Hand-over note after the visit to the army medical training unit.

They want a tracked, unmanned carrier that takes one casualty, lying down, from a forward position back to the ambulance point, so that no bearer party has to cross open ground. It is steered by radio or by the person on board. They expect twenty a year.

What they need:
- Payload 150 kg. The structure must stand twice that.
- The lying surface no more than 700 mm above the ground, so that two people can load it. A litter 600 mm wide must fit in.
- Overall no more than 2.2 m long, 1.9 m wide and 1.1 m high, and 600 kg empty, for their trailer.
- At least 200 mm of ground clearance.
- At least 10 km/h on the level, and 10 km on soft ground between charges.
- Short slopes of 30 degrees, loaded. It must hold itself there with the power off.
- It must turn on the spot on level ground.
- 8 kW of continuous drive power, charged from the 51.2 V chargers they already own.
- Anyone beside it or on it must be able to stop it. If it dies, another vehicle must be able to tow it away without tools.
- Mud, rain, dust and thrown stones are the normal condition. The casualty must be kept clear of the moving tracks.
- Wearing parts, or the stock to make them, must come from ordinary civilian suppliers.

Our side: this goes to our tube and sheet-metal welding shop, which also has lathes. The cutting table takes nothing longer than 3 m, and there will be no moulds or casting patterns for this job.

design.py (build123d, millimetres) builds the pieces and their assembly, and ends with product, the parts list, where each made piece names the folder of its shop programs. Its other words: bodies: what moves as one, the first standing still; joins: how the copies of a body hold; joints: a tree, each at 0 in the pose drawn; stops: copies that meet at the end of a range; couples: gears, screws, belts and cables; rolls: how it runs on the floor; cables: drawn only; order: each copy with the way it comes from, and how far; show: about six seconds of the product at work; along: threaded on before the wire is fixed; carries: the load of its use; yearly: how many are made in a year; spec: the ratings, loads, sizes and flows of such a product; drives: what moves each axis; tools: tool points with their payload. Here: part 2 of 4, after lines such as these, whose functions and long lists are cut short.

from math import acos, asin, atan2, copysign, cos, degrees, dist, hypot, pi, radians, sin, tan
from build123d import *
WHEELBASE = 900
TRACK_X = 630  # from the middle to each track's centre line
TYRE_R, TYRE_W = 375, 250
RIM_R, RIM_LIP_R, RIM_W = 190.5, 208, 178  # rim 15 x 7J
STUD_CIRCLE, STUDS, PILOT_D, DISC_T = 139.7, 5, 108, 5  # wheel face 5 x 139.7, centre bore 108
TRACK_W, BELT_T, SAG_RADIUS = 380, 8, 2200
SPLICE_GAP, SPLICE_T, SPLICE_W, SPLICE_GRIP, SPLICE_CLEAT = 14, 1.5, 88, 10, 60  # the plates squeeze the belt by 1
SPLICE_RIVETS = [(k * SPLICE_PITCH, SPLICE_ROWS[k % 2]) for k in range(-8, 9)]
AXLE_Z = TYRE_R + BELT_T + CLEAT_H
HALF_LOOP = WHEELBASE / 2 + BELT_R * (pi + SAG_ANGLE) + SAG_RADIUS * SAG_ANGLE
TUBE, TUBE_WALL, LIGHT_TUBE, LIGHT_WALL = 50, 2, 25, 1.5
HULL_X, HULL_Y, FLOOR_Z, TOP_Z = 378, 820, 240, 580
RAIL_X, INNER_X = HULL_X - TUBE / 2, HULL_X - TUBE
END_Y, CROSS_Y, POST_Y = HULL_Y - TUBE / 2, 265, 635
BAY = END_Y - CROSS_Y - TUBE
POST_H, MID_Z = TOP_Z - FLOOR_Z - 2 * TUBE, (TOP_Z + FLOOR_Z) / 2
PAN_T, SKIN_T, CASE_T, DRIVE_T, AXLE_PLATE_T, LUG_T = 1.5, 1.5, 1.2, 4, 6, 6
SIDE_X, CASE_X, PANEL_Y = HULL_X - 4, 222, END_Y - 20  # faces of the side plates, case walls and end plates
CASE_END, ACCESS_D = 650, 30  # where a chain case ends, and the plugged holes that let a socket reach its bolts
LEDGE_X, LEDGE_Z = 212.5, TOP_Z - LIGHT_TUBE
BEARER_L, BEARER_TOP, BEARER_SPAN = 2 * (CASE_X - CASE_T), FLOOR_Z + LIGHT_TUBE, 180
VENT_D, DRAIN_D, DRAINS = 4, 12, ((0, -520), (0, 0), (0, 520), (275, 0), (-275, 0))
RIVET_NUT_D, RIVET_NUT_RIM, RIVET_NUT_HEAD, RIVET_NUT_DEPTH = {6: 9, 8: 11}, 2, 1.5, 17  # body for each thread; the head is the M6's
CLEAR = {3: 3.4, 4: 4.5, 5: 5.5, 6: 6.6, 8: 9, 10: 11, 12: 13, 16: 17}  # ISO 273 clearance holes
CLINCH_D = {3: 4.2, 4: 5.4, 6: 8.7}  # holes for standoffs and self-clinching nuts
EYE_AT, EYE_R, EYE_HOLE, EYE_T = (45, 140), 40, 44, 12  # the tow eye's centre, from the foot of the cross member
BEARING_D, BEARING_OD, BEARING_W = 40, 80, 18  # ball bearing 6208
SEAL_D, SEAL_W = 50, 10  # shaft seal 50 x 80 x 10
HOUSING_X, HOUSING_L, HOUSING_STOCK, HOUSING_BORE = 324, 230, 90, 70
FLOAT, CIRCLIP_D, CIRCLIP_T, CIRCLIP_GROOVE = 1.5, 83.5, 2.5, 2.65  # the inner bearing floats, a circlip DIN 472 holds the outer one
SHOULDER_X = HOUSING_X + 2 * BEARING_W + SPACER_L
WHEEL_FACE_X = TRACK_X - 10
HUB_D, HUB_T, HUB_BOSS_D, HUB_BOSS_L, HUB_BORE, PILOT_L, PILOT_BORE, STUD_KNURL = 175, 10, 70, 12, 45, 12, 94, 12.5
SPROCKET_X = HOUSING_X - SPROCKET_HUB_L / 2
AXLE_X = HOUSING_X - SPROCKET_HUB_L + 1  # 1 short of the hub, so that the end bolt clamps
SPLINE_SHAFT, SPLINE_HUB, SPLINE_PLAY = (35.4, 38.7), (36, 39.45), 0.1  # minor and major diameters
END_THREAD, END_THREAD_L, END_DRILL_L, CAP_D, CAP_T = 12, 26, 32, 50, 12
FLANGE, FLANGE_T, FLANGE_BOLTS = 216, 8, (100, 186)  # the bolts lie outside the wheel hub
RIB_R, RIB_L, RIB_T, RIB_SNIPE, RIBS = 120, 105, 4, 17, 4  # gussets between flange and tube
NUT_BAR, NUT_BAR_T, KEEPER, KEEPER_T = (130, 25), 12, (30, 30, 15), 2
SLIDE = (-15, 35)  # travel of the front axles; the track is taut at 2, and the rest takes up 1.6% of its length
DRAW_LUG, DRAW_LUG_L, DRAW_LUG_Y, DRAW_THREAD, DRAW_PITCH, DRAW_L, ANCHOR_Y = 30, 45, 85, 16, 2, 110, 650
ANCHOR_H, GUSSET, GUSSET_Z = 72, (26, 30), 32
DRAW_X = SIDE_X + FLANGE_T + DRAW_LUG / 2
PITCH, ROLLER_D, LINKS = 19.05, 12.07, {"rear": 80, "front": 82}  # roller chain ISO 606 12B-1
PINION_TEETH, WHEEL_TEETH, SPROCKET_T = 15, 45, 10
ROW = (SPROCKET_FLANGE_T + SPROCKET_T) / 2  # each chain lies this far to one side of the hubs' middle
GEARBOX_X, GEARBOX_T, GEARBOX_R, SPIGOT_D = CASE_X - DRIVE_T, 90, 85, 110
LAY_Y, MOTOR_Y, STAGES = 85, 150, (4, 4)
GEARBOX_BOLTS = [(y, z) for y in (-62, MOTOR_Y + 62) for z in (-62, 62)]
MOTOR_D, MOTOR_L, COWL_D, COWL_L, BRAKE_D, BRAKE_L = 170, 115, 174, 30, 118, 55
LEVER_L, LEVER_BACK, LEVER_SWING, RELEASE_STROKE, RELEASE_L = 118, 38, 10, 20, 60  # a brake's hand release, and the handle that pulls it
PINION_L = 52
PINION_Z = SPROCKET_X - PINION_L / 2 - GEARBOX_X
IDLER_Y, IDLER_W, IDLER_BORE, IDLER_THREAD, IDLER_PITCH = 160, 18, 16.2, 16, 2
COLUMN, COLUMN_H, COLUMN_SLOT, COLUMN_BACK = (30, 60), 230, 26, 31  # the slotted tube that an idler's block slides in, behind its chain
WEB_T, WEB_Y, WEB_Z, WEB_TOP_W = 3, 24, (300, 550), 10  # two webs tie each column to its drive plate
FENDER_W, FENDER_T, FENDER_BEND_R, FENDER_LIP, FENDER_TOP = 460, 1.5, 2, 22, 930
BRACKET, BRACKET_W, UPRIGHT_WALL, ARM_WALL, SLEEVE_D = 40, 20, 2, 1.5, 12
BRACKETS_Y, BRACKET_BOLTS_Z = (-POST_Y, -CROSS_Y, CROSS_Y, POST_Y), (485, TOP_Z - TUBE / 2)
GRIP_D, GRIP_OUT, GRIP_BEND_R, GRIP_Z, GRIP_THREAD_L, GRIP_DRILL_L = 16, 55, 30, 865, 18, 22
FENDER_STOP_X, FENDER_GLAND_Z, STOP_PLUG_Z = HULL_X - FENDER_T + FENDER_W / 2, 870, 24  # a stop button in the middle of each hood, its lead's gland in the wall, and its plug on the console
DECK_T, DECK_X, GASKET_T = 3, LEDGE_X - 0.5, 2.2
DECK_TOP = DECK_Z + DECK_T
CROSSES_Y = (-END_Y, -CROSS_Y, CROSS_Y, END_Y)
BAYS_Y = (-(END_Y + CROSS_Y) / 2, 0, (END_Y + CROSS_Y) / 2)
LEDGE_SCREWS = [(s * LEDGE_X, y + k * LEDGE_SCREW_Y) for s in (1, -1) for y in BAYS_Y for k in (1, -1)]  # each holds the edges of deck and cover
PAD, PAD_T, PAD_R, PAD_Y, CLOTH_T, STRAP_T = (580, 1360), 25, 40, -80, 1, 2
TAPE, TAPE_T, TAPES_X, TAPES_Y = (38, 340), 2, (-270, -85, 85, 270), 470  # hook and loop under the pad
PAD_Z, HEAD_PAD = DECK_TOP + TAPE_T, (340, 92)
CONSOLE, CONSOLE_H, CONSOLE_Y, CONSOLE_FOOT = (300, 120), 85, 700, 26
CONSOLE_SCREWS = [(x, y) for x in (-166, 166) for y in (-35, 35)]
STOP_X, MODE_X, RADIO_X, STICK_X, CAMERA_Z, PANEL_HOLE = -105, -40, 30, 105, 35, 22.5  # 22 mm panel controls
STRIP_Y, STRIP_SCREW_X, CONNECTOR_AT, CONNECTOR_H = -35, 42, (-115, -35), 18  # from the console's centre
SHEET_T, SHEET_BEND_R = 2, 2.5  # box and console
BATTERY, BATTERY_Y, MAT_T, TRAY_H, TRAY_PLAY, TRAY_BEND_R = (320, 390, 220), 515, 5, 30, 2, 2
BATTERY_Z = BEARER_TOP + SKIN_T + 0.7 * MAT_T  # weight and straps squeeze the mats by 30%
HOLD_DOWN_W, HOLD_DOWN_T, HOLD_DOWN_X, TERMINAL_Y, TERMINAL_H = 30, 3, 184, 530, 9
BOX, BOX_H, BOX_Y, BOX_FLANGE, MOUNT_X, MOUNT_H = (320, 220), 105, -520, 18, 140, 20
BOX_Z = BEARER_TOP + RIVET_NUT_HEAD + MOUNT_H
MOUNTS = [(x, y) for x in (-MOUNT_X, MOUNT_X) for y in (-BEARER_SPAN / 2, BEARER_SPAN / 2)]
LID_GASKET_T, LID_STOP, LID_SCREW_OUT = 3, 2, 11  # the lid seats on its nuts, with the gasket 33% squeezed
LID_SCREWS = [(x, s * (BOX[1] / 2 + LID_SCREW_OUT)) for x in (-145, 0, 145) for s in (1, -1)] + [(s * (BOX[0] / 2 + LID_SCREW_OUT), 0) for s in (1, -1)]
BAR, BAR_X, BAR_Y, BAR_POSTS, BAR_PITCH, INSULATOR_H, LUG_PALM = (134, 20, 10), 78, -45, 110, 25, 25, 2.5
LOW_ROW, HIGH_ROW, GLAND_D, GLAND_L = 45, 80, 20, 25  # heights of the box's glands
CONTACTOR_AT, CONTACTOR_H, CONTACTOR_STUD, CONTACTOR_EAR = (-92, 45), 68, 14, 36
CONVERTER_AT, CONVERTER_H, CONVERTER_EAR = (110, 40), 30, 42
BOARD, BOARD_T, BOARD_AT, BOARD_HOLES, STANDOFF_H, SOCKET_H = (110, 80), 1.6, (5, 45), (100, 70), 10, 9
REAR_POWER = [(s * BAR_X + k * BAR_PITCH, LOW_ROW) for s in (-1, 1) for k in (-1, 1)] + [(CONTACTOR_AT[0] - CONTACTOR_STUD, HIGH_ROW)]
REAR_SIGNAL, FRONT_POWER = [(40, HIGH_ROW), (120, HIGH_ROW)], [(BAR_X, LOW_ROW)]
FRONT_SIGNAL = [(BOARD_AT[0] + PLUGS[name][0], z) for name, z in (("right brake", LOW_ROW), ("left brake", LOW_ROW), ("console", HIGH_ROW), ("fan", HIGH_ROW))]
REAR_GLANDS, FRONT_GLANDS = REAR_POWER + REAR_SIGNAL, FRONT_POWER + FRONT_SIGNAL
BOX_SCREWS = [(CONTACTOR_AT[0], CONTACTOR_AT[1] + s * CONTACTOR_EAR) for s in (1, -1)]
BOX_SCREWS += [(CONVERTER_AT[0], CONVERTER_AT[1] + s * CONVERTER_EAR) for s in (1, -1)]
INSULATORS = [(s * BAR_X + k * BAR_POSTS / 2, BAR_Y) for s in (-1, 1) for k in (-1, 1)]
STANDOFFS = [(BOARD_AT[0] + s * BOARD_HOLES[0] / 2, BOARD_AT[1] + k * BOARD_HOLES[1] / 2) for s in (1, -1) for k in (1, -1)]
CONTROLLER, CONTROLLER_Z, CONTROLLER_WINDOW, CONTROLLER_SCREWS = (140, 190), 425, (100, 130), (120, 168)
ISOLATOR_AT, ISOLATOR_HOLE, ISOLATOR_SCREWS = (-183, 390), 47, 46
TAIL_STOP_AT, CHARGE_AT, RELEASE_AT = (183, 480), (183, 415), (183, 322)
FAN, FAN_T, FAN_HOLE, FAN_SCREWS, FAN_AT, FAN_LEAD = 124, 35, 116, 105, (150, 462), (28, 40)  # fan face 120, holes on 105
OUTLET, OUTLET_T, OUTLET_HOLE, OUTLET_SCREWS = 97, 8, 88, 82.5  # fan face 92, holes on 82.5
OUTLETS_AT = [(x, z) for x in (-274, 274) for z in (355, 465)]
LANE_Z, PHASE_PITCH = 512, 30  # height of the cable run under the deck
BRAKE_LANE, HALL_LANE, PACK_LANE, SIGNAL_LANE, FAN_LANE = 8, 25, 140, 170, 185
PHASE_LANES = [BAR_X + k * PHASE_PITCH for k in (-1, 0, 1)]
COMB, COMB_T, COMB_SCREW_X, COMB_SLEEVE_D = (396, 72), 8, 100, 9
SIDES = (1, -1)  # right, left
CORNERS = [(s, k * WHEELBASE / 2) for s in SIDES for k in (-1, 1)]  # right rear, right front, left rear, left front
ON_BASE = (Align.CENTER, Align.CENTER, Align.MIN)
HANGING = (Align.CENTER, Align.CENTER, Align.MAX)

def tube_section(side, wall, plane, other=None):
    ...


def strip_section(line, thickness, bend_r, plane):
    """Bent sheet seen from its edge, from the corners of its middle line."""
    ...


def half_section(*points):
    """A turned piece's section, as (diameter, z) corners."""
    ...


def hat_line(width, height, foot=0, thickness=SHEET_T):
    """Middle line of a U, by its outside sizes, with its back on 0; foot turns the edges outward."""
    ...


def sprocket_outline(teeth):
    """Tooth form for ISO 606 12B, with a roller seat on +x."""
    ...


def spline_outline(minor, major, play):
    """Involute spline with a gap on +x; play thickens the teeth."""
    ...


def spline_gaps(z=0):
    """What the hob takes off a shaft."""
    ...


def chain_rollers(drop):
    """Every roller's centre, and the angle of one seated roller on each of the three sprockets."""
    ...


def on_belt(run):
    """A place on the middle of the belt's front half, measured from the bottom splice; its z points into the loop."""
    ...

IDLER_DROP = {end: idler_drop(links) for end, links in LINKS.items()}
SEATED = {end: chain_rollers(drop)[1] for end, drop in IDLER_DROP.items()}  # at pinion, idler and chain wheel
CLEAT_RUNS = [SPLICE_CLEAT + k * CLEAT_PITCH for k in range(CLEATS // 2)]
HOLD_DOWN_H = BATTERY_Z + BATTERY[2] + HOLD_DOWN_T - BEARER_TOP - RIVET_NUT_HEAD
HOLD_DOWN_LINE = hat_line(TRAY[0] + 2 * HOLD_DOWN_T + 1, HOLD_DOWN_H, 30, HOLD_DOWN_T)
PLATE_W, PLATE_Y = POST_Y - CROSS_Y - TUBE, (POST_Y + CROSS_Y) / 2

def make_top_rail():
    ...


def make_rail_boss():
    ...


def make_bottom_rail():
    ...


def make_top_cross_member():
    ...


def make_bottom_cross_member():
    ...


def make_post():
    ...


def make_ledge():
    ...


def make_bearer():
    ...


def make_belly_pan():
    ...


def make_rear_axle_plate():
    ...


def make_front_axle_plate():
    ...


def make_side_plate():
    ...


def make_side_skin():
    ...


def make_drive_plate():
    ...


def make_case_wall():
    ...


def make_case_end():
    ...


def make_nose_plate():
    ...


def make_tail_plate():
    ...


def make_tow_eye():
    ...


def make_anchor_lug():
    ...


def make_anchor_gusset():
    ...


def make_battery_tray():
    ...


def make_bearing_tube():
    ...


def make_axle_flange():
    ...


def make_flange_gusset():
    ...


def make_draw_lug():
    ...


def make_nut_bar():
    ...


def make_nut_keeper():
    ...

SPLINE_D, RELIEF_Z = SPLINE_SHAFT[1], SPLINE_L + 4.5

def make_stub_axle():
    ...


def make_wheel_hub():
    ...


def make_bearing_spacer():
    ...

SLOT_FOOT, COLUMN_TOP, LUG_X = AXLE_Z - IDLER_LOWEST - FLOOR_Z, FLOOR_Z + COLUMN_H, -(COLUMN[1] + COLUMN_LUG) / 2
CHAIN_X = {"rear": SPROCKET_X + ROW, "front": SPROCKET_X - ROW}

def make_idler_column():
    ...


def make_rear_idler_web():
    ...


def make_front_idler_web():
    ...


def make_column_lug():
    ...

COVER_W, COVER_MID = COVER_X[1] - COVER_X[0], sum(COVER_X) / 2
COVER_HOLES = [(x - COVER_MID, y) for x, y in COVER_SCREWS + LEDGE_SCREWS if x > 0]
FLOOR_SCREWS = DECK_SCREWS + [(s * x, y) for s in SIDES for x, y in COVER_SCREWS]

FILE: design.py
def make_case_gasket():
    inner = LEDGE_X + LIGHT_TUBE / 2
    with BuildPart() as gasket:
        with BuildSketch():
            RectangleRounded(COVER_W, 2 * HULL_Y - 4, 4)
            with Locations(*[((inner + INNER_X) / 2 - COVER_MID, y) for y in BAYS_Y]):
                RectangleRounded(INNER_X - inner, BAY, 6, mode=Mode.SUBTRACT)
            with GridLocations(0, 2 * CASE_END, 1, 2):
                Rectangle(COVER_W, 16)  # over the case's ends
            with Locations(*COVER_HOLES):
                Circle(RIVET_NUT_D[6] / 2 + RIVET_NUT_RIM + 0.5, mode=Mode.SUBTRACT)
        extrude(amount=GASKET_T)
    return gasket.part


def make_pad():
    with BuildPart() as pad:
        with BuildSketch():
            RectangleRounded(*PAD, PAD_R)
            with Locations(*[(x, y - PAD_Y) for x, y in FLOOR_SCREWS + LEDGE_SCREWS if abs(x) < PAD[0] / 2 and abs(y - PAD_Y) < PAD[1] / 2]):
                Circle(10, mode=Mode.SUBTRACT)  # room for the screw heads
        extrude(amount=PAD_T)
    return pad.part


def make_head_pad():
    with BuildPart() as pad:
        with BuildSketch():
            RectangleRounded(*HEAD_PAD, 12)
        extrude(amount=PAD_T)
    return pad.part


def make_pad_cover():
    with BuildPart() as cover:
        with BuildSketch():
            RectangleRounded(PAD[0] + 2 * CLOTH_T, PAD[1] + 2 * CLOTH_T, PAD_R + CLOTH_T)
        extrude(amount=PAD_T + CLOTH_T)
        fillet(cover.edges().group_by(Axis.Z)[-1], 2 * CLOTH_T)
        offset(amount=-CLOTH_T, openings=cover.faces().sort_by(Axis.Z)[0])
    return cover.part


CONSOLE_LINES = hat_line(CONSOLE[0], CONSOLE_H, CONSOLE_FOOT), hat_line(CONSOLE[1], CONSOLE_H - 1)
CORNER = SHEET_BEND_R + SHEET_T + 1  # each wall of the console ends this far from the corner
EAR = CORNER - SHEET_T - 0.3  # and its ears close the corner to 0.3


def make_console():
    """Modelled top down."""
    with BuildPart() as console:
        extrude(strip_section(CONSOLE_LINES[0], SHEET_T, SHEET_BEND_R, Plane.XZ), CONSOLE[1] / 2 - CORNER, both=True)
        extrude(strip_section(CONSOLE_LINES[1], SHEET_T, SHEET_BEND_R, Plane.YZ), CONSOLE[0] / 2 - CORNER, both=True)
        with Locations(*[(0, s * (CONSOLE[1] - SHEET_T) / 2, CORNER) for s in SIDES]):
            Box(CONSOLE[0] - 2 * CORNER + 2 * EAR, SHEET_T, CONSOLE_H - 1 - CORNER, align=ON_BASE)
        with Locations(*[(-x, 0) for x in (STOP_X, MODE_X, RADIO_X, STICK_X)], Pos(0, CONSOLE[1] / 2, CONSOLE_H - CAMERA_Z) * Rot(90, 0, 0),
                       *[Pos(s * CONSOLE[0] / 2, 0, CONSOLE_H - STOP_PLUG_Z) * Rot(0, 90, 0) for s in SIDES]):
            Hole(PANEL_HOLE / 2, 2 * SHEET_T)
        with Locations(*[(x, y, CONSOLE_H) for x, y in CONSOLE_SCREWS]):
            Hole(CLEAR[6] / 2, 2 * SHEET_T)
    return console.part


# ---------------------------------------------------------------- electrics that are made
BOX_LINE, BOX_L = hat_line(BOX[1], BOX_H - SHEET_T), BOX[0] - 2 * SHEET_T
BOX_FLOOR_HOLES = ((MOUNTS + INSULATORS, CLEAR[6]), (BOX_SCREWS, CLINCH_D[4]), (STANDOFFS, CLINCH_D[3]))
LID = [size + 2 * BOX_FLANGE for size in BOX]


def make_battery_mat():
    with BuildPart() as mat:
        with BuildSketch():
            RectangleRounded(BATTERY[0] - 4, HOLD_DOWN_W, 4)
        extrude(amount=MAT_T)
    return mat.part


def make_hold_down():
    with BuildPart() as strap:
        extrude(strip_section(HOLD_DOWN_LINE, HOLD_DOWN_T, HOLD_DOWN_T, Plane.XZ), HOLD_DOWN_W / 2, both=True)
        with Locations(*[(s * HOLD_DOWN_X, 0, HOLD_DOWN_H) for s in SIDES]):
            Hole(CLEAR[6] / 2, 2 * HOLD_DOWN_T)
    return strap.part


def make_electronics_box():
    """Floor and long walls; two ends and a rim are welded on all round, and the rim's seam is dressed flat."""
    with BuildPart() as box:
        extrude(strip_section(BOX_LINE, SHEET_T, SHEET_BEND_R, Plane.YZ), BOX_L / 2, both=True)
        for places, d in BOX_FLOOR_HOLES:
            with Locations(*places):
                Hole(d / 2, 2 * SHEET_T)
        with Locations(*[Pos(x, s * BOX[1] / 2, z) * Rot(90, 0, 0) for s, row in ((-1, REAR_GLANDS), (1, FRONT_GLANDS)) for x, z in row]):
            Hole(GLAND_D / 2 + 0.2, 2 * SHEET_T)
    return box.part


def make_box_end():
    with BuildPart() as end:
        with BuildSketch() as outline:
            Rectangle(BOX[1], BOX_H - SHEET_T, align=(Align.CENTER, Align.MIN))
            fillet(outline.vertices().group_by(Axis.Y)[0], SHEET_BEND_R + SHEET_T)
        extrude(amount=SHEET_T)
    return end.part


def make_box_rim():
    with BuildPart() as rim:
        with BuildSketch():
            RectangleRounded(*LID, 20)
            RectangleRounded(BOX_L, BOX[1] - 2 * SHEET_T, SHEET_T, mode=Mode.SUBTRACT)
            with Locations(*LID_SCREWS):
                Circle(CLINCH_D[4] / 2, mode=Mode.SUBTRACT)
        extrude(amount=SHEET_T)
    return rim.part


def make_box_gasket():
    with BuildPart() as gasket:
        with BuildSketch():
            RectangleRounded(*LID, 20)
            RectangleRounded(*BOX, 4, mode=Mode.SUBTRACT)
            with Locations(*LID_SCREWS):
                Circle(8.4 / 2, mode=Mode.SUBTRACT)
        extrude(amount=LID_GASKET_T)
    return gasket.part


def make_box_lid():
    with BuildPart() as lid:
        with BuildSketch():
            RectangleRounded(*LID, 20)
            with Locations(*LID_SCREWS):
                Circle(CLEAR[4] / 2, mode=Mode.SUBTRACT)
        extrude(amount=SHEET_T)
    return lid.part


def make_busbar():
    with BuildPart() as bar:
        Box(*BAR, align=ON_BASE)
        with GridLocations(BAR_POSTS, 0, 2, 1):
            Hole(CLEAR[6] / 2)
        with GridLocations(BAR_PITCH, 0, 3, 1):
            Hole(8 / 2)
    return bar.part


def make_vehicle_board():
    with BuildPart() as board:
        with BuildSketch():
            Rectangle(*BOARD)
            with GridLocations(*BOARD_HOLES, 2, 2):
                Circle(3.2 / 2, mode=Mode.SUBTRACT)
        extrude(amount=BOARD_T)
    return board.part


def make_cable_comb():
    lanes = [(BRAKE_LANE, 8), (HALL_LANE, 8), *[(x, 12) for x in PHASE_LANES], (FAN_LANE, 8), (PACK_LANE, 15), (SIGNAL_LANE, 10)]
    with BuildPart() as comb:
        with BuildSketch():
            with Locations((0, COMB[1] / 2 - 16)):
                RectangleRounded(*COMB, 8)
            for x, d in lanes:
                with GridLocations(2 * x, 0, 2, 1):
                    Circle(d / 2, mode=Mode.SUBTRACT)
                    Rectangle(0.65 * d, COMB[1], align=(Align.CENTER, Align.MAX), mode=Mode.SUBTRACT)  # the cable is pushed in through this neck
            with Locations(*[(s * COMB_SCREW_X, TOP_Z - TUBE / 2 - LANE_Z) for s in SIDES]):
                Circle(COMB_SLEEVE_D / 2 + 0.15, mode=Mode.SUBTRACT)
        extrude(amount=COMB_T)
    return comb.part


# ---------------------------------------------------------------- bought: wheels, bearings and drive
def make_tyre():
    bulge, tread = TYRE_W / 2, TYRE_W / 2 - 35
    with BuildPart() as tyre:
        with BuildSketch(Plane.XZ):
            with BuildLine():
                Polyline((TYRE_R - 18, 0), (TYRE_R, 0), (TYRE_R, tread))
                RadiusArc((TYRE_R, tread), (TYRE_R - 18, tread + 19), -22)
                ThreePointArc((TYRE_R - 18, tread + 19), (295, bulge), (RIM_LIP_R + 1, RIM_W / 2))
                Polyline((RIM_LIP_R + 1, RIM_W / 2), (RIM_R, RIM_W / 2), (RIM_R, RIM_W / 2 - 14), (RIM_LIP_R + 4, RIM_W / 2 - 12))
                ThreePointArc((RIM_LIP_R + 4, RIM_W / 2 - 12), (295, bulge - 11), (TYRE_R - 18, tread + 2))
                Line((TYRE_R - 18, tread + 2), (TYRE_R - 18, 0))
            make_face()
            mirror(about=Plane.XZ)
            with Locations(*[(TYRE_R, z) for z in (-45, 0, 45)]):
                Rectangle(16, 8, mode=Mode.SUBTRACT)
        revolve(axis=Axis.Z)
        with Locations(*[Rot(0, 0, 9 * k + 2.25 * s) * Pos(TYRE_R, 0, s * tread) for s in SIDES for k in range(40)]):
            Box(20, 12, 70, mode=Mode.SUBTRACT)
    return tyre.part


def make_rim():
    face, lip, seat, well = WHEEL_FACE_X - TRACK_X, 2 * RIM_LIP_R, 2 * RIM_R, 2 * RIM_R - 40
    outer = [(well, 30), (seat, 48), (seat, RIM_W / 2), (lip, RIM_W / 2), (lip, RIM_W / 2 + 12)]
    inner = [(lip - 6, RIM_W / 2 + 12), (lip - 10, RIM_W / 2 + 3), (seat - 6, RIM_W / 2 + 3), (seat - 6, 50), (well - 6, 32)]
    with BuildPart() as rim:
        revolve(half_section(*outer, *inner, *[(d, -z) for d, z in reversed(outer + inner)]), Axis.Z)
        dish = [(PILOT_D + 0.4, face), (HUB_D + 5, face), (220, face + 24), (250, face + 26), (well - 3, face + 8)]
        revolve(half_section(*dish, *[(d, z + DISC_T) for d, z in reversed(dish)]), Axis.Z)
        with PolarLocations(144, 10):
            Hole(17)
        with Locations((0, 0, face + DISC_T)):
            with PolarLocations(STUD_CIRCLE / 2, STUDS):
                Hole(7, 2 * DISC_T)
                Cone(7, 7 + 3 * tan(pi / 6), 3, align=HANGING, mode=Mode.SUBTRACT)
        with Locations(Rot(0, 0, 18) * Pos(well / 2 + 8, 0, 41) * Rot(0, -50, 0)):
            Cylinder(4, 36, align=ON_BASE)  # valve
    return rim.part


def make_wheel_stud():
    with BuildPart() as stud:
        revolve(half_section((0, -5), (19, -5), (19, 0), (STUD_KNURL + 0.04, 0), (STUD_KNURL + 0.04, HUB_T - 1), (12, HUB_T - 1),
                             (12, HUB_T + 24), (0, HUB_T + 24)), Axis.Z)
    return stud.part


def make_wheel_nut():
    with BuildPart() as nut:
        with BuildSketch(Plane.XY.offset(1)):
            RegularPolygon(19 / 2, 6, major_radius=False)
        extrude(amount=14)
        with Locations((0, 0, 1)):
            Cone(7, 7 + 4 * tan(pi / 6), 4, align=HANGING)
        Hole(6)
    return nut.part


def make_inner_ring():
    with BuildPart() as ring:
        revolve(half_section((BEARING_D + 2, 0), (52, 0), (52, 6), (60, 6), (60, 12), (52, 12), (52, BEARING_W), (BEARING_D + 2, BEARING_W),
                             (BEARING_D, BEARING_W - 1), (BEARING_D, 1)), Axis.Z)
    return ring.part


def make_outer_ring():
    with BuildPart() as ring:
        half = [(60.1, 5.95), (52.4, 5.95), (52.4, 0.6), (70, 0.6), (70, 0), (BEARING_OD - 2, 0), (BEARING_OD, 1)]
        revolve(half_section(*half, *[(d, BEARING_W - z) for d, z in reversed(half)]), Axis.Z)
    return ring.part


def make_shaft_seal():
    with BuildPart() as seal:
        revolve(half_section((BEARING_OD - 5, 0), (BEARING_OD + 0.2, 0), (BEARING_OD + 0.2, SEAL_W), (SEAL_D + 2, SEAL_W), (SEAL_D - 0.6, 3),
                             (SEAL_D + 4, 2), (SEAL_D + 6, SEAL_W - 2.5), (BEARING_OD - 5, SEAL_W - 2.5)), Axis.Z)
    return seal.part


def make_circlip():
    with BuildPart() as circlip:
        with BuildSketch():
            Circle(CIRCLIP_D / 2)
            with Locations((1, 0)):
                Circle(CIRCLIP_D / 2 - 6, mode=Mode.SUBTRACT)
            with Locations(*[(CIRCLIP_D / 2 - 6.5, 15 * s) for s in SIDES]):
                Circle(4)
                Circle(1.5, mode=Mode.SUBTRACT)
            Rectangle(CIRCLIP_D, 23, align=(Align.MIN, Align.CENTER), mode=Mode.SUBTRACT)
            Circle(CIRCLIP_D / 2, mode=Mode.INTERSECT)
        extrude(amount=CIRCLIP_T)
    return circlip.part


def make_belt_splice():
    with BuildPart() as splice:
        with Locations(*[(0, 0, s * (SPLICE_GRIP - SPLICE_T) / 2) for s in SIDES]):
            Box(TRACK_W - 10, SPLICE_W, SPLICE_T)
        Cylinder(SPLICE_GAP / 2 - 0.5, TRACK_W - 10, rotation=(0, 90, 0))
        with GridLocations(37, 0, 9, 1):
            Box(1.5, SPLICE_GAP, SPLICE_GAP, mode=Mode.SUBTRACT)
        Cylinder(3, TRACK_W, rotation=(0, 90, 0))  # hinge pin
        with Locations(*[(x, k * y) for x, y in SPLICE_RIVETS for k in SIDES]):
            Hole(2.6)
    return splice.part


def make_chain(end):
    rollers, _ = chain_rollers(IDLER_DROP[end])
    links = [Pos(*a) * Rot(0, 0, degrees(atan2(b[1] - a[1], b[0] - a[0]))) for a, b in zip(rollers, rollers[1:] + rollers[:1])]
    with BuildPart() as chain:
        with BuildSketch(*[Plane.XY.offset(z) for z in (5.9, -9.7)]):
            with Locations(*links):
                Circle(8)
                Rectangle(PITCH, 11, align=(Align.MIN, Align.CENTER))
        extrude(amount=3.8)
        with Locations(*rollers):
            Cylinder(ROLLER_D / 2, 12)
    return chain.part


def make_pinion():
    with BuildPart() as pinion:
        Cylinder(30, PINION_L)
        for s in SIDES:
            extrude(Pos(0, 0, s * ROW) * sprocket_outline(PINION_TEETH), SPROCKET_T / 2, both=True)
        extrude(spline_outline(*SPLINE_HUB, SPLINE_PLAY / 2), PINION_L, both=True, mode=Mode.SUBTRACT)
    return pinion.part


def make_idler_sprocket():
    with BuildPart() as idler:
        extrude(sprocket_outline(PINION_TEETH), SPROCKET_T / 2, both=True)
        Cylinder(20, 12)
        Hole(12.05)
        Cylinder(15.05, 5.1, mode=Mode.SUBTRACT)
    return idler.part


def make_idler_race():
    with BuildPart() as race:
        Cylinder(12, IDLER_W)
        Cylinder(15, 5)
        Hole(IDLER_BORE / 2)
        chamfer(race.edges().filter_by(GeomType.CIRCLE).group_by(SortBy.RADIUS)[0], 0.5)
    return race.part


# The gearmotor's parts all have z = 0 in the mounting face, the gearbox on the output axis and the others each on its own; gears are drawn as their pitch cylinders
SLOW_PAIR = [2 * LAY_Y * k / (STAGES[0] + 1) - 0.5 for k in (STAGES[0], 1)]
FAST_PAIR = [2 * (MOTOR_Y - LAY_Y) * k / (STAGES[1] + 1) - 0.5 for k in (STAGES[1], 1)]
MOTOR_END = -GEARBOX_T - MOTOR_L
LEVER_Z = MOTOR_END - LEVER_BACK
OUTPUT_STEPS = [(45, PINION_Z, -10), (SLOW_PAIR[0], -10, -34), (35, -34, -80)]  # diameter, from, to
LAY_STEPS = [(20, -4, -10), (SLOW_PAIR[1], -10, -46), (FAST_PAIR[0], -46, -64), (20, -64, -80)]
ROTOR_STEPS = [(FAST_PAIR[1], -46, -64), (22, -64, -GEARBOX_T - 16), (96, -GEARBOX_T - 16, MOTOR_END + COWL_L), (22, MOTOR_END + COWL_L, MOTOR_END + 20),
               (156, MOTOR_END + 20, MOTOR_END + 6), (22, MOTOR_END + 6, MOTOR_END - 8),
               (100, MOTOR_END - 8, MOTOR_END - 18)]  # pinion, shaft, magnets, shaft, fan, shaft, brake disc


def stepped(steps, play=0):
    """Section of a stepped shaft; with play, of the room that it runs in."""
    with BuildSketch(Plane.XZ) as section:
        for d, top, bottom in steps:
            with Locations((0, (top + bottom) / 2)):
                Rectangle(d / 2 + (play / 2 if d < 50 else 10 * play), top - bottom + 2 * play, align=(Align.MIN, Align.CENTER))
    return section.sketch


def make_gearbox():
    with BuildPart() as case:
        with BuildSketch():
            with Locations((MOTOR_Y / 2, 0)):
                RectangleRounded(MOTOR_Y + 2 * GEARBOX_R, 2 * GEARBOX_R, 22)
        extrude(amount=-GEARBOX_T)
        fillet(case.edges().group_by(Axis.Z)[0], 6)
        revolve(half_section((0, 0), (SPIGOT_D, 0), (SPIGOT_D, DRIVE_T), (85, DRIVE_T), (72, 42), (0, 42)), Axis.Z)
        for y, steps in ((0, OUTPUT_STEPS), (LAY_Y, LAY_STEPS), (MOTOR_Y, ROTOR_STEPS)):
            revolve(Pos(y, 0) * stepped(steps, 0.1), Axis((y, 0, 0), (0, 0, 1)), mode=Mode.SUBTRACT)
        with Locations(*GEARBOX_BOLTS):
            Cylinder(5, 24, align=HANGING, mode=Mode.SUBTRACT)
    return case.part


def make_output_shaft():
    end = PINION_Z + PINION_L - 1
    with BuildPart() as shaft:
        revolve(stepped([(SPLINE_D, end, PINION_Z), *OUTPUT_STEPS]), Axis.Z)
        extrude(spline_gaps(PINION_Z), PINION_L, mode=Mode.SUBTRACT)
        with Locations((0, 0, end)):
            Hole(END_THREAD / 2, END_THREAD_L)
    return shaft.part


def make_layshaft():
    with BuildPart() as shaft:
        revolve(stepped(LAY_STEPS), Axis.Z)
    return shaft.part


def make_motor_rotor():
    with BuildPart() as rotor:
        revolve(stepped(ROTOR_STEPS), Axis.Z)
    return rotor.part


def make_motor_stator():
    lane = LANE_Z - AXLE_Z
    with BuildPart() as stator:
        with Locations((0, 0, -GEARBOX_T)):
            Cylinder(MOTOR_D / 2, MOTOR_L, align=HANGING)
        with Locations((0, 0, -GEARBOX_T - 12)):
            with PolarLocations(MOTOR_D / 2, 30):
                Box(16, 10, MOTOR_L - 24, align=HANGING, mode=Mode.SUBTRACT)  # cooling grooves, which the fan blows along
        revolve(half_section((MOTOR_D - 2, MOTOR_END), (COWL_D, MOTOR_END), (COWL_D, MOTOR_END + COWL_L), (MOTOR_D - 2, MOTOR_END + COWL_L)), Axis.Z)
        with Locations((0, 0, MOTOR_END)):
            with PolarLocations(BRAKE_D / 2 + 10, 24):
                Box(16, 12, 8, align=ON_BASE, mode=Mode.SUBTRACT)  # the cowl's intake
        with Locations((0, MOTOR_D / 2, -GEARBOX_T - MOTOR_L / 2)):
            Box(44, 24, MOTOR_L - 6)  # terminal block
        with Locations(*[Pos(0, lane, x - GEARBOX_X) * Rot(90, 0, 0) for x in (*PHASE_LANES, HALL_LANE)]):
            Cylinder(6, 16)
        revolve(stepped(ROTOR_STEPS, 0.1), Axis.Z, mode=Mode.SUBTRACT)
    return stator.part


def make_brake():
    with BuildPart() as brake:
        with Locations((0, 0, MOTOR_END)):
            Cylinder(BRAKE_D / 2, BRAKE_L, align=HANGING)
        chamfer(brake.edges().sort_by(Axis.Z)[0], 4)
        with Locations(Pos(0, BRAKE_D / 2 + 4, -BRAKE_LANE - GEARBOX_X) * Rot(90, 0, 0)):
            Cylinder(6, 16)  # plug
        with Locations((0, 0, MOTOR_END)):
            Box(20, LEVER_L + 10, 4, align=(Align.CENTER, Align.MAX, Align.MAX))  # abutment of the release cable
            with Locations((0, -LEVER_L)):
                Hole(3.1, 5)
        with Locations(*[Pos(s * BRAKE_D / 2, 0, LEVER_Z) * Rot(0, 90, 0) for s in SIDES]):
            Hole(3.05, 7)
        revolve(stepped(ROTOR_STEPS, 0.1), Axis.Z, mode=Mode.SUBTRACT)
    return brake.part


def make_brake_lever():
    with BuildPart() as lever:
        with BuildSketch(Plane.XY.offset(LEVER_Z)):
            Circle(BRAKE_D / 2 + 5.5)
            Rectangle(8, LEVER_L + 6, align=(Align.CENTER, Align.MAX))
            Circle(BRAKE_D / 2 + 2.5, mode=Mode.SUBTRACT)
            with Locations((0, 6)):
                Rectangle(2 * BRAKE_D, BRAKE_D, align=(Align.CENTER, Align.MIN), mode=Mode.SUBTRACT)
        extrude(amount=6, both=True)
        with Locations(*[Pos(s * (BRAKE_D / 2 - 1.4), 0, LEVER_Z) * Rot(0, 90, 0) for s in SIDES]):
            Cylinder(3, 11)  # pivots
    return lever.part


def make_release_body():
    """Panel part of a brake's release, on a barrel M22 x 1; the handle's collar runs between the ends of its chamber."""
    foot, top = 10 - RELEASE_L, 16 + RELEASE_STROKE - RELEASE_L
    with BuildPart() as body:
        revolve(half_section((6.2, -RELEASE_L), (20, -RELEASE_L), (20, -14), (22, -14), (22, 0), (30, 0), (30, 4), (10.2, 4),
                             (10.2, top), (14.2, top), (14.2, foot), (6.2, foot)), Axis.Z)
    return body.part


def make_release_handle():
    foot = 10 - RELEASE_L
    with BuildPart() as handle:
        revolve(half_section((0, foot), (14, foot), (14, foot + 6), (10, foot + 6), (10, 36), (0, 36)), Axis.Z)
        with Locations((0, 0, 36)):
            Cylinder(8, 60, rotation=(0, 90, 0))
    return handle.part


# ---------------------------------------------------------------- bought: electrics and fittings
FUSE_L, STUD_OUT, BARREL_L = 55, 30, 32
POWER_STUDS = [(-BAR_PITCH, -53), (BAR_PITCH, -27)]  # a controller's plus and minus, from its centre
PHASE_Z, PLUG_Z, PLUG_PITCH, ISOLATOR_STUD = 47, 12, 28, 13
CHARGE_PORT, HANDLE, HANDLE_Y = (135, 150), (130, 20, 45), 160  # on the pack


def make_battery():
    with BuildPart() as pack:
        with BuildSketch():
            RectangleRounded(*BATTERY[:2], 10)
        extrude(amount=BATTERY[2])
        chamfer(pack.edges().group_by(Axis.Z)[-1], 4)
        with Locations(*[(s * PACK_LANE, TERMINAL_Y - BATTERY_Y, BATTERY[2] + TERMINAL_H) for s in SIDES]):
            Cylinder(12, TERMINAL_H, align=HANGING)
            Hole(4, 18)
        with Locations((*CHARGE_PORT, BATTERY[2])):
            Box(24, 30, 30, align=ON_BASE)
        with Locations(*[(0, k * HANDLE_Y, BATTERY[2]) for k in SIDES]):
            Box(*HANDLE, align=ON_BASE)
            Box(HANDLE[0] - 20, HANDLE[1], HANDLE[2] - 12, align=ON_BASE, mode=Mode.SUBTRACT)
    return pack.part


def make_terminal_boot():
    """It grips the bolt's head, and is open toward the lead."""
    with BuildPart() as boot:
        revolve(half_section((0, 6), (14.6, 6), (14.6, 0), (26, 0), (26, -10), (32, -10), (32, 16), (24, 20), (0, 20)), Axis.Z)
        with Locations((0, -9, -10)):
            Box(15, 10, 28, align=(Align.CENTER, Align.MAX, Align.MIN), mode=Mode.SUBTRACT)
        with Locations((0, 0, -10)):
            Box(25, 20, 10, align=(Align.CENTER, Align.MAX, Align.MIN), mode=Mode.SUBTRACT)
    return boot.part


def make_fuse():
    with BuildPart() as fuse:
        with BuildSketch():
            with Locations((0, -FUSE_L / 2)):
                SlotCenterToCenter(FUSE_L, 24, rotation=90)
        extrude(amount=3)
        with Locations((0, -FUSE_L, 0)):
            Box(22, 22, 20, align=ON_BASE)
        Hole(4.2)
    return fuse.part


def make_controller():
    with BuildPart() as controller:
        with BuildSketch():
            RectangleRounded(*CONTROLLER, 12)
        extrude(amount=6)
        with BuildSketch(Plane.XY.offset(6)):
            RectangleRounded(CONTROLLER[0] - 8, CONTROLLER[1] - 44, 24)
        extrude(amount=56)
        fillet(controller.edges().group_by(Axis.Z)[-1], 16)
        with Locations((0, 0, 40)):
            with GridLocations(13, 0, 7, 1):
                Box(6, CONTROLLER[1], 30, align=ON_BASE, mode=Mode.SUBTRACT)  # fins
        with GridLocations(*CONTROLLER_SCREWS, 2, 2):
            Hole(CLEAR[6] / 2)
        with BuildSketch():
            RectangleRounded(CONTROLLER_WINDOW[0] - 2, CONTROLLER_WINDOW[1] - 2, 8)
        extrude(amount=-14)
        with Locations(*POWER_STUDS, *[(k * PHASE_PITCH, PHASE_Z) for k in (-1, 0, 1)], *[(k * PLUG_PITCH, PLUG_Z) for k in (-1, 0, 1)]):
            Cylinder(7, STUD_OUT, align=HANGING)
    return controller.part


def make_louvred_filter(side, thickness, screws):
    with BuildPart() as unit:
        with BuildSketch():
            RectangleRounded(side, side, 6)
        extrude(amount=thickness)
        with Locations((0, 0, thickness)):
            with GridLocations(0, 8, 1, int(screws / 8)):
                Box(screws - 10, 5, 4, align=HANGING, mode=Mode.SUBTRACT)
        with GridLocations(screws, screws, 2, 2):
            Hole(CLEAR[4] / 2)
    return unit.part


def make_isolator():
    with BuildPart() as isolator:
        with BuildSketch():
            RectangleRounded(60, 60, 6)
        extrude(amount=5)
        Cylinder(22, 20, align=ON_BASE)
        Box(12, 44, 36, align=ON_BASE)  # key
        Cylinder(ISOLATOR_HOLE / 2 - 0.5, 18, align=HANGING)
        with GridLocations(0, 2 * ISOLATOR_STUD, 1, 2):
            Cylinder(7, STUD_OUT, align=HANGING)
        with GridLocations(ISOLATOR_SCREWS, ISOLATOR_SCREWS, 2, 2):
            Hole(CLEAR[4] / 2)
    return isolator.part


def make_panel_part(*head):
    """A control for a 22 mm hole: its head as (diameter, z) corners, on a barrel M22 x 1."""
    with BuildPart() as part:
        revolve(half_section((0, -BARREL_L), (20, -BARREL_L), (20, -14), (22, -14), (22, 0), *head), Axis.Z)
    return part.part


def make_contactor():
    with BuildPart() as contactor:
        with BuildSketch():
            SlotCenterToCenter(2 * CONTACTOR_EAR, 16, rotation=90)
        extrude(amount=4)
        Cylinder(28, CONTACTOR_H, align=ON_BASE)
        with GridLocations(2 * CONTACTOR_STUD, 0, 2, 1):
            Cylinder(4, CONTACTOR_H + 16, align=ON_BASE)
        with Locations((26, -12, LOW_ROW)):
            Box(12, 12, 12)  # coil plug
        with GridLocations(0, 2 * CONTACTOR_EAR, 1, 2):
            Hole(CLEAR[4] / 2)
    return contactor.part


def make_precharge_resistor():
    with BuildPart() as resistor:
        with Locations(*[(s * CONTACTOR_STUD, 8) for s in SIDES]):
            Box(14, 32, 1, align=ON_BASE)
        with Locations((0, 22, 0)):
            Box(44, 9, 9, align=ON_BASE)
        with GridLocations(2 * CONTACTOR_STUD, 0, 2, 1):
            Hole(4.2)
    return resistor.part


def make_converter():
    with BuildPart() as converter:
        with BuildSketch():
            SlotCenterToCenter(2 * CONVERTER_EAR, 16, rotation=90)
        extrude(amount=4)
        Box(70, 70, CONVERTER_H, align=ON_BASE)
        with GridLocations(0, 2 * CONVERTER_EAR, 1, 2):
            Hole(CLEAR[4] / 2)
    return converter.part


def make_terminal_strip():
    with BuildPart() as strip:
        Box(2 * STRIP_SCREW_X + 12, 16, 4, align=ON_BASE)
        Box(2 * STRIP_SCREW_X - 12, 16, 16, align=ON_BASE)
        with GridLocations(2 * STRIP_SCREW_X, 0, 2, 1):
            Hole(CLEAR[4] / 2)
    return strip.part


def make_cable_lug():
    with BuildPart() as lug:
        Cylinder(9, LUG_PALM, align=ON_BASE)
        Hole(4.2)
    return lug.part


def make_insulator():
    with BuildPart() as insulator:
        revolve(half_section((0, 0), (24, 0), (24, 6), (18, 10), (18, INSULATOR_H - 10), (24, INSULATOR_H - 6), (24, INSULATOR_H), (0, INSULATOR_H)), Axis.Z)
        with Locations((0, 0, 0), (0, 0, INSULATOR_H)):
            Hole(3, 11.5)
    return insulator.part


def make_rubber_mount():
    with BuildPart() as mount:
        Cylinder(10, MOUNT_H, align=ON_BASE)
        Cylinder(3, 14, align=HANGING)
        with Locations((0, 0, MOUNT_H)):
            Hole(3, 12)
    return mount.part


def make_gland(largest_cable):
    with BuildPart() as gland:
        with BuildSketch():
            RegularPolygon(12, 6, major_radius=False)
        extrude(amount=5)
        Cylinder(11, GLAND_L, align=ON_BASE)
        fillet(gland.edges().group_by(Axis.Z)[-1], 3)
        Cylinder(GLAND_D / 2, 9, align=HANGING)
        Hole(largest_cable / 2 + 0.2)
    return gland.part


def make_plug(hole, wall):
    with BuildPart() as plug:
        revolve(half_section((0, -2), (hole + 6, -2), (hole + 6, 0), (hole, 0), (hole, wall), (hole + 2, wall), (hole - 1, wall + 3), (0, wall + 3)), Axis.Z)
    return plug.part


def make_pad_tape():
    with BuildPart() as tape:
        Box(*TAPE, TAPE_T, align=ON_BASE)
    return tape.part


def make_tube_cap():
    with BuildPart() as cap:
        with BuildSketch():
            RectangleRounded(TUBE, TUBE, 2 * TUBE_WALL)
        extrude(amount=4)
        chamfer(cap.edges().group_by(Axis.Z)[-1], 2)
        extrude(tube_section(TUBE - 2 * TUBE_WALL + 0.04, 1.5, Plane.XY), -14)
    return cap.part

def make_strap():
    top, knee = TAPE_T + PAD_T + CLOTH_T + STRAP_T / 2, PAD[0] / 2 + CLOTH_T + 2
    right = [(knee, top), (RAIL_X - 16, STRAP_T / 2), (RAIL_X + 16, STRAP_T / 2)]
    with BuildPart() as strap:
        extrude(strip_section([(-x, z) for x, z in reversed(right)] + right, STRAP_T, 3, Plane.XZ), 25, both=True)
        with BuildSketch(Plane.XY.offset(top)):
            with Locations((200, 0)):
                RectangleRounded(70, 58, 8)  # buckle
        extrude(amount=12)
        with GridLocations(2 * RAIL_X, 0, 2, 1):
            Hole(CLEAR[6] / 2)
    return strap.part


# ---------------------------------------------------------------- bought: fasteners
HEXAGON = {4: (7, 2.8, 3.2), 6: (10, 4, 5.2), 8: (13, 5.3, 6.8), 10: (16, 6.4, 8.4), 12: (18, 7.5, 10.8), 16: (24, 10, 14.8)}  # flats, head, nut
ROUND_HEAD = {3: (5.6, 2.4, 2), 4: (7.6, 2.2, 2.5), 6: (10.5, 3.3, 4)}  # diameter, height, key


def make_bolt(d, length):
    flats, head, _ = HEXAGON[d]
    with BuildPart() as bolt:
        with BuildSketch():
            RegularPolygon(flats / 2, 6, major_radius=False)
        extrude(amount=head)
        Cylinder(d / 2, length, align=HANGING)
    return bolt.part


def make_screw(d, length):
    head_d, head, key = ROUND_HEAD[d]
    with BuildPart() as screw:
        revolve(half_section((0, -length), (d, -length), (d, 0), (head_d, 0), (head_d, head / 3), (0.85 * head_d, 0.7 * head),
                             (head_d / 2, head), (0, head)), Axis.Z)
        with BuildSketch(Plane.XY.offset(head)):
            RegularPolygon(key / 2, 6, major_radius=False)
        extrude(amount=-0.6 * head, mode=Mode.SUBTRACT)
    return screw.part


def make_nut(d, flats, height, collar=0):
    with BuildPart() as nut:
        with BuildSketch():
            RegularPolygon(flats / 2, 6, major_radius=False)
        extrude(amount=height)
        if collar:
            Cylinder(0.44 * flats, height + collar, align=ON_BASE)
        Hole(d / 2)
    return nut.part


def make_lock_nut(d):
    return make_nut(d, HEXAGON[d][0], HEXAGON[d][2], max(0.3 * d, 1.8))


def make_washer(bore, outside, thickness):
    with BuildPart() as washer:
        Cylinder(outside / 2, thickness, align=ON_BASE)
        Hole(bore / 2)
    return washer.part


def make_rivet_nut(d, head=RIVET_NUT_HEAD):
    body, rim, end = RIVET_NUT_D[d] + 0.04, RIVET_NUT_D[d] + 2 * RIVET_NUT_RIM, -RIVET_NUT_DEPTH
    with BuildPart() as nut:
        revolve(half_section((d, head), (rim, head), (rim, 0), (body, 0), (body, end - 2), (0, end - 2), (0, end), (d, end)), Axis.Z)
    return nut.part


def make_clinch_nut(d, body, height):
    with BuildPart() as nut:
        revolve(half_section((d, -0.9), (CLINCH_D[d], -0.9), (CLINCH_D[d], 0), (body, 0), (body, height), (d, height)), Axis.Z)
    return nut.part


def make_rivet(d, grip):
    with BuildPart() as rivet:
        with BuildSketch(Plane.XZ):
            with BuildLine():
                Polyline((0.875 * d, 0), (d / 2, 0), (d / 2, -grip), (0.875 * d, -grip))
                RadiusArc((0.875 * d, -grip), (0, -grip - 0.6 * d), d)
                Line((0, -grip - 0.6 * d), (0, 0.6 * d))
                RadiusArc((0, 0.6 * d), (0.875 * d, 0), d)
            make_face()
        revolve(axis=Axis.Z)
    return rivet.part


# ---------------------------------------------------------------- places
def outward(s, x, y=0, z=AXLE_Z):
    """A place on side s whose z points out to that side, and whose y points up."""
    return Location(Plane((s * x, y, z), (0, s, 0), (s, 0, 0)))


def standing(s, face, thickness, y=0, z=0):
    """A flat plate on side s with its outer face at this distance from the middle; its x points forward, its y up."""
    return outward(1, face - thickness if s > 0 else -face, y, z)


def tail(x, z, out=0):
    """A place on the outside of the tail plate, looking back."""
    return Pos(x, -PANEL_Y - SKIN_T - out, z) * Rot(90, 0, 0)


def sided(s):
    return Rot(0, 0, 90 - 90 * s)


def meshed(s, y, turn):
    """A sprocket's turn in a chain that leads toward y."""
    return Rot(0, 0, turn if s * y > 0 else 180 - turn)


def end_of(y):
    return "front" if y > 0 else "rear"


def edgewise(s, x, y, thickness):
    """A plate that stands across the vehicle on side s, centred on y; its x points out to that side, its y up."""
    return Pos(s * x, y, 0) * sided(s) * Rot(90, 0, 0) * Pos(0, 0, -thickness / 2)


def grid(sizes):
    return [(s * sizes[0] / 2, k * sizes[1] / 2) for s in SIDES for k in SIDES]


def ring(circle, count):
    return [Rot(0, 0, 360 * k / count) * Pos(circle / 2, 0) for k in range(count)]


OVER = Rot(0, 180, 0)
AXLES = [outward(s, 0, y) for s, y in CORNERS]
WHEELS = [outward(s, 0, y) * meshed(s, y, SEATED[end_of(y)][2]) for s, y in CORNERS]
CHAIN_WHEELS = [wheel * Pos(0, 0, SPROCKET_X) * (Rot(180, 0, 0) if y > 0 else Rot()) for wheel, (s, y) in zip(WHEELS, CORNERS)]
DRIVES = [outward(s, GEARBOX_X) for s in SIDES]
OUTPUTS = [drive * Rot(0, 0, SEATED["rear"][0]) for drive in DRIVES]
MOTORS = [drive * Pos(MOTOR_Y, 0) for drive in DRIVES]
IDLERS = [outward(s, CHAIN_X[end_of(y)], copysign(IDLER_Y, y), AXLE_Z - IDLER_DROP[end_of(y)]) for s, y in CORNERS]
COLUMNS = [Pos(s * (CHAIN_X[end_of(y)] - COLUMN_BACK), copysign(IDLER_Y, y), FLOOR_Z) for s, y in CORNERS]
COLUMN_TOPS = [column * Pos(0, 0, COLUMN_H) * Rot(0, 0, copysign(90, y)) for column, (s, y) in zip(COLUMNS, CORNERS)]  # x toward the wheel
KEEPERS = [outward(s, SIDE_X - AXLE_PLATE_T - KEEPER[2], y + sum(SLIDE) / 2 * (y > 0), AXLE_Z + k * FLANGE_BOLTS[1] / 2) for s, y in CORNERS for k in SIDES]
TRACKS = [Pos(s * TRACK_X, 0, AXLE_Z) for s in SIDES]
STATIONS = [sided(k) * on_belt(run) for k in SIDES for run in CLEAT_RUNS]
SPLICES = [track * on_belt(run) for track in TRACKS for run in (0, HALF_LOOP)]
BEARERS_Y = [y + k * BEARER_SPAN / 2 for y in (BOX_Y, BATTERY_Y) for k in (-1, 1)]
COMBS = [sided(k) * Pos(0, CROSS_Y + TUBE / 2, LANE_Z) * Rot(0, 0, 180) * Rot(90, 0, 0) for k in SIDES]
COMB_SCREWS = [comb * Pos(s * COMB_SCREW_X, TOP_Z - TUBE / 2 - LANE_Z) for comb in COMBS for s in SIDES]
HOLD_DOWN_BOLTS = [(s * HOLD_DOWN_X, y) for y in BEARERS_Y[2:] for s in SIDES]
FENDER_BOLTS = [outward(s, HULL_X, y, z) for s in SIDES for y in BRACKETS_Y for z in BRACKET_BOLTS_Z]
TAPES = [(x, PAD_Y + k * TAPES_Y) for x in TAPES_X for k in SIDES]
GRIP_BOLTS = [outward(s, HULL_X + FENDER_T + BRACKET, y, GRIP_Z) for s in SIDES for y in BRACKETS_Y[2:]]
IN_BOX = Pos(0, BOX_Y, BOX_Z)
POWER_GLANDS, SIGNAL_GLANDS = [[IN_BOX * Pos(x, k * BOX[1] / 2, z) * Rot(-90 * k, 0, 0) for k, row in zip((-1, 1), rows) for x, z in row]
                               for rows in ((REAR_POWER, FRONT_POWER), (REAR_SIGNAL, FRONT_SIGNAL))]
BAR_TOP, BOARD_TOP, LID_Z = SHEET_T + INSULATOR_H + BAR[2], STANDOFF_H + BOARD_T, BOX_H + LID_STOP
TERMINAL_Z = BATTERY_Z + BATTERY[2] + TERMINAL_H
TERMINAL_BOLTS = [Pos(-PACK_LANE, TERMINAL_Y, TERMINAL_Z + 3), Pos(PACK_LANE, TERMINAL_Y, TERMINAL_Z + LUG_PALM)]
BAR_LUGS = [IN_BOX * Pos(s * BAR_X + k * BAR_PITCH, BAR_Y, BAR_TOP) for s in (-1, 1) for k in (-1, 0, 1)]
CONTACTOR_LUGS = [IN_BOX * Pos(*CONTACTOR_AT) * Pos(s * CONTACTOR_STUD, 0, SHEET_T + CONTACTOR_H + 1) for s in SIDES]
ON_CONSOLE = Pos(0, CONSOLE_Y, DECK_TOP)
CONTROLS = [ON_CONSOLE * Pos(x, 0, CONSOLE_H) for x in (STOP_X, MODE_X, RADIO_X, STICK_X)]
CONTROLS += [ON_CONSOLE * Pos(0, CONSOLE[1] / 2, CAMERA_Z) * Rot(-90, 0, 0)]
STOP_PLUGS = [ON_CONSOLE * outward(s, CONSOLE[0] / 2, 0, STOP_PLUG_Z) for s in SIDES]
FENDER_STOPS = [Pos(s * FENDER_STOP_X, 0, FENDER_TOP + FENDER_T / 2) for s in SIDES]
FENDER_GLANDS = [outward(s, HULL_X + FENDER_T, 0, FENDER_GLAND_Z) for s in SIDES]
TAIL_PARTS, RELEASES = [tail(*TAIL_STOP_AT), tail(*CHARGE_AT)], [tail(s * RELEASE_AT[0], RELEASE_AT[1]) for s in SIDES]
CONTROLLER_BOLTS = [tail(s * BAR_X, CONTROLLER_Z) * Pos(x, y) for s in SIDES for x, y in grid(CONTROLLER_SCREWS)]
FANS, OUTLETS = [sided(-1) * tail(-s * FAN_AT[0], FAN_AT[1]) for s in SIDES], [tail(*at) for at in OUTLETS_AT]
FAN_BOLTS = [at * Pos(x, y) for at in FANS for x, y in grid((FAN_SCREWS, FAN_SCREWS))]
OUTLET_BOLTS = [at * Pos(x, y) for at in OUTLETS for x, y in grid((OUTLET_SCREWS, OUTLET_SCREWS))]
ISOLATOR_BOLTS = [tail(*ISOLATOR_AT) * Pos(x, y) for x, y in grid((ISOLATOR_SCREWS, ISOLATOR_SCREWS))]


def placed(piece, places):
    return [place * piece for place in places]


if __name__ == "__main__":
    assembly = Compound(children=[
        Pos(0, 0, FLOOR_Z - PAN_T) * make_belly_pan(),  # Belly pan-1
        *placed(make_bottom_rail(), [Pos(s * RAIL_X, 0, FLOOR_Z + TUBE / 2) for s in SIDES]),  # Bottom rail
        *placed(make_bottom_cross_member(), [sided(k) * Pos(0, END_Y, FLOOR_Z + TUBE / 2) for k in SIDES]),  # Bottom cross member
        *placed(make_post(), [Pos(s * RAIL_X, y, MID_Z) * sided(s) for s in SIDES for y in BRACKETS_Y]),  # Post
        *placed(make_post(), [Pos(s * RAIL_X, k * END_Y, MID_Z) * Rot(0, 0, -90 * k) for s in SIDES for k in (-1, 1)]),  # Post
        *placed(make_top_rail(), [sided(s) * Pos(RAIL_X, 0, TOP_Z - TUBE / 2) for s in SIDES]),  # Top rail
        *placed(make_rail_boss(), [at * Pos(0, 0, FENDER_T) for at in FENDER_BOLTS[1::2]]),  # Rail boss
        *placed(make_top_cross_member(), [Pos(0, y, TOP_Z - TUBE / 2) * sided(k) for y, k in zip(CROSSES_Y, (1, -1, 1, -1))]),  # Top cross member
        *placed(make_ledge(), [Pos(s * LEDGE_X, y, LEDGE_Z + LIGHT_TUBE / 2) * sided(s) for s in SIDES for y in BAYS_Y]),  # Ledge
        *placed(make_bearer(), [Pos(0, y, FLOOR_Z + LIGHT_TUBE / 2) for y in BEARERS_Y]),  # Bearer
        *placed(make_rear_axle_plate(), [standing(s, SIDE_X, AXLE_PLATE_T, -PLATE_Y, MID_Z) for s in SIDES]),  # Rear axle plate
        *placed(make_front_axle_plate(), [standing(s, SIDE_X, AXLE_PLATE_T, PLATE_Y, MID_Z) for s in SIDES]),  # Front axle plate
        *placed(make_nut_keeper(), KEEPERS),  # Nut keeper
        *placed(make_side_plate(), [outward(s, SIDE_X - SKIN_T) for s in SIDES]),  # Side plate
        *placed(make_side_skin(), [standing(s, SIDE_X, SKIN_T, k * (END_Y + POST_Y) / 2, MID_Z) for s in SIDES for k in (-1, 1)]),  # Side skin
        *placed(make_drive_plate(), DRIVES),  # Drive plate
        *placed(make_idler_column(), [column * sided(s) for column, (s, y) in zip(COLUMNS, CORNERS)]),  # Idler column
        *placed(make_column_lug(), [top * Pos(LUG_X, 0) for top in COLUMN_TOPS]),  # Column lug
        *placed(make_rear_idler_web(), [edgewise(s, CASE_X, -IDLER_Y + k * WEB_Y, WEB_T) for s in SIDES for k in SIDES]),  # Rear idler web
        *placed(make_front_idler_web(), [edgewise(s, CASE_X, IDLER_Y + k * WEB_Y, WEB_T) for s in SIDES for k in SIDES]),  # Front idler web
        *placed(make_case_wall(), [sided(k) * standing(s * k, CASE_X, CASE_T) for s in SIDES for k in (-1, 1)]),  # Case wall
        *placed(make_case_end(), [edgewise(s, 0, k * (CASE_END + CASE_T / 2), CASE_T) for s in SIDES for k in (-1, 1)]),  # Case end
        sided(-1) * tail(0, MID_Z, -SKIN_T) * make_nose_plate(),  # Nose plate-1
        tail(0, MID_Z, -SKIN_T) * make_tail_plate(),  # Tail plate-1
        *placed(make_tow_eye(), [sided(k) * outward(1, -EYE_T / 2, HULL_Y, FLOOR_Z) for k in SIDES]),  # Tow eye
        *placed(make_anchor_lug(), [Pos(s * DRAW_X, ANCHOR_Y - LUG_T / 2, AXLE_Z) * sided(s) * Rot(90, 0, 0) * Pos(0, 0, -LUG_T / 2) for s in SIDES]),  # Anchor lug
        *placed(make_anchor_gusset(), [Pos(s * HULL_X, ANCHOR_Y - LUG_T, AXLE_Z + k * GUSSET_Z) * Rot(0, 90 - 90 * s, 0) * Pos(0, 0, -LUG_T / 2) for s in SIDES for k in SIDES]),  # Anchor gusset
        Pos(0, BATTERY_Y, BEARER_TOP) * make_battery_tray(),  # Battery tray-1
        *placed(make_tube_cap(), [Pos(s * RAIL_X, k * HULL_Y, z) * Rot(-90 * k, 0, 0) for k in SIDES for s in SIDES for z in (FLOOR_Z + TUBE / 2, TOP_Z - TUBE / 2)]),  # Tube cap
        *placed(make_plug(DRAIN_D, PAN_T), [Pos(x, y, FLOOR_Z - PAN_T) for x, y in DRAINS]),  # Drain plug
        *placed(make_plug(ACCESS_D, SKIN_T), [outward(s, SIDE_X) * Pos(*at) * OVER for s in SIDES for at in GEARBOX_BOLTS]),  # Side plug
        *placed(make_plug(ACCESS_D, CASE_T), [axle * Pos(0, 0, CASE_X - CASE_T) for axle in AXLES]),  # Wall plug
        *placed(make_rivet_nut(6), [Pos(x, y, TOP_Z) for x, y in FLOOR_SCREWS]),  # Deck rivet nut
        *placed(make_rivet_nut(6), [Pos(x, y, TOP_Z) for x, y in LEDGE_SCREWS]),  # Ledge rivet nut
        *placed(make_rivet_nut(6), [Pos(x, BOX_Y + y, BEARER_TOP) for x, y in MOUNTS] + [Pos(x, y, BEARER_TOP) for x, y in HOLD_DOWN_BOLTS]),  # Bearer rivet nut
        *placed(make_rivet_nut(6), COMB_SCREWS),  # Comb rivet nut
        *placed(make_rivet_nut(8, FENDER_T), FENDER_BOLTS[::2]),  # Fender rivet nut

        *placed(make_bearing_tube(), [axle * Pos(0, 0, HOUSING_X) for axle in AXLES]),  # Bearing tube
        *placed(make_axle_flange(), [axle * Pos(0, 0, SIDE_X) for axle in AXLES]),  # Axle flange
        *placed(make_flange_gusset(), [axle * Rot(0, 0, 45) * at * Pos(0, RIB_T / 2, SIDE_X + FLANGE_T) * Rot(90, 0, 0) for axle in AXLES for at in ring(0, RIBS)]),  # Flange gusset
        *placed(make_draw_lug(), [Pos(s * DRAW_X, WHEELBASE / 2 + DRAW_LUG_Y, AXLE_Z) * Rot(-90, 0, 0) for s in SIDES]),  # Draw lug
        *placed(make_nut_bar(), [axle * Pos(0, k * FLANGE_BOLTS[1] / 2, SIDE_X - AXLE_PLATE_T - NUT_BAR_T) for axle in AXLES for k in SIDES]),  # Nut bar
        *placed(make_washer(13, 24, 2.5), [axle * Pos(x, y, SIDE_X + FLANGE_T) for axle in AXLES for x, y in grid(FLANGE_BOLTS)]),  # Flange washer
        *placed(make_bolt(12, 30), [axle * Pos(x, y, SIDE_X + FLANGE_T + 2.5) for axle in AXLES for x, y in grid(FLANGE_BOLTS)]),  # Flange bolt
        *placed(make_bolt(DRAW_THREAD, DRAW_L), [Pos(s * DRAW_X, ANCHOR_Y + 0.1, AXLE_Z) * Rot(-90, 0, 0) for s in SIDES]),  # Draw screw
        *placed(make_nut(DRAW_THREAD, 24, 8), [Pos(s * DRAW_X, ANCHOR_Y - LUG_T - 0.1 - 8 * k, AXLE_Z) * Rot(90, 0, 0) for s in SIDES for k in (0, 1)]),  # Draw nut
        *placed(make_outer_ring(), [axle * Pos(0, 0, x) for axle in AXLES for x in (HOUSING_X, SHOULDER_X - BEARING_W)]),  # Outer ring
        *placed(make_inner_ring(), [axle * Pos(0, 0, x) for axle in AXLES for x in (HOUSING_X, SHOULDER_X - BEARING_W)]),  # Inner ring
        *placed(make_circlip(), [axle * Pos(0, 0, SHOULDER_X + 0.05) for axle in AXLES]),  # Circlip
        *placed(make_shaft_seal(), [axle * Pos(0, 0, HOUSING_X + HOUSING_L - 1 - SEAL_W) for axle in AXLES]),  # Shaft seal
        *placed(make_bearing_spacer(), [axle * Pos(0, 0, HOUSING_X + BEARING_W) for axle in AXLES]),  # Bearing spacer
        *placed(make_stub_axle(), [wheel * Pos(0, 0, AXLE_X) for wheel in WHEELS]),  # Stub axle
        *placed(make_wheel_hub(), [wheel * Pos(0, 0, WHEEL_FACE_X) for wheel in WHEELS]),  # Wheel hub
        *placed(make_wheel_stud(), [wheel * at * Pos(0, 0, WHEEL_FACE_X - HUB_T) for wheel in WHEELS for at in ring(STUD_CIRCLE, STUDS)]),  # Wheel stud
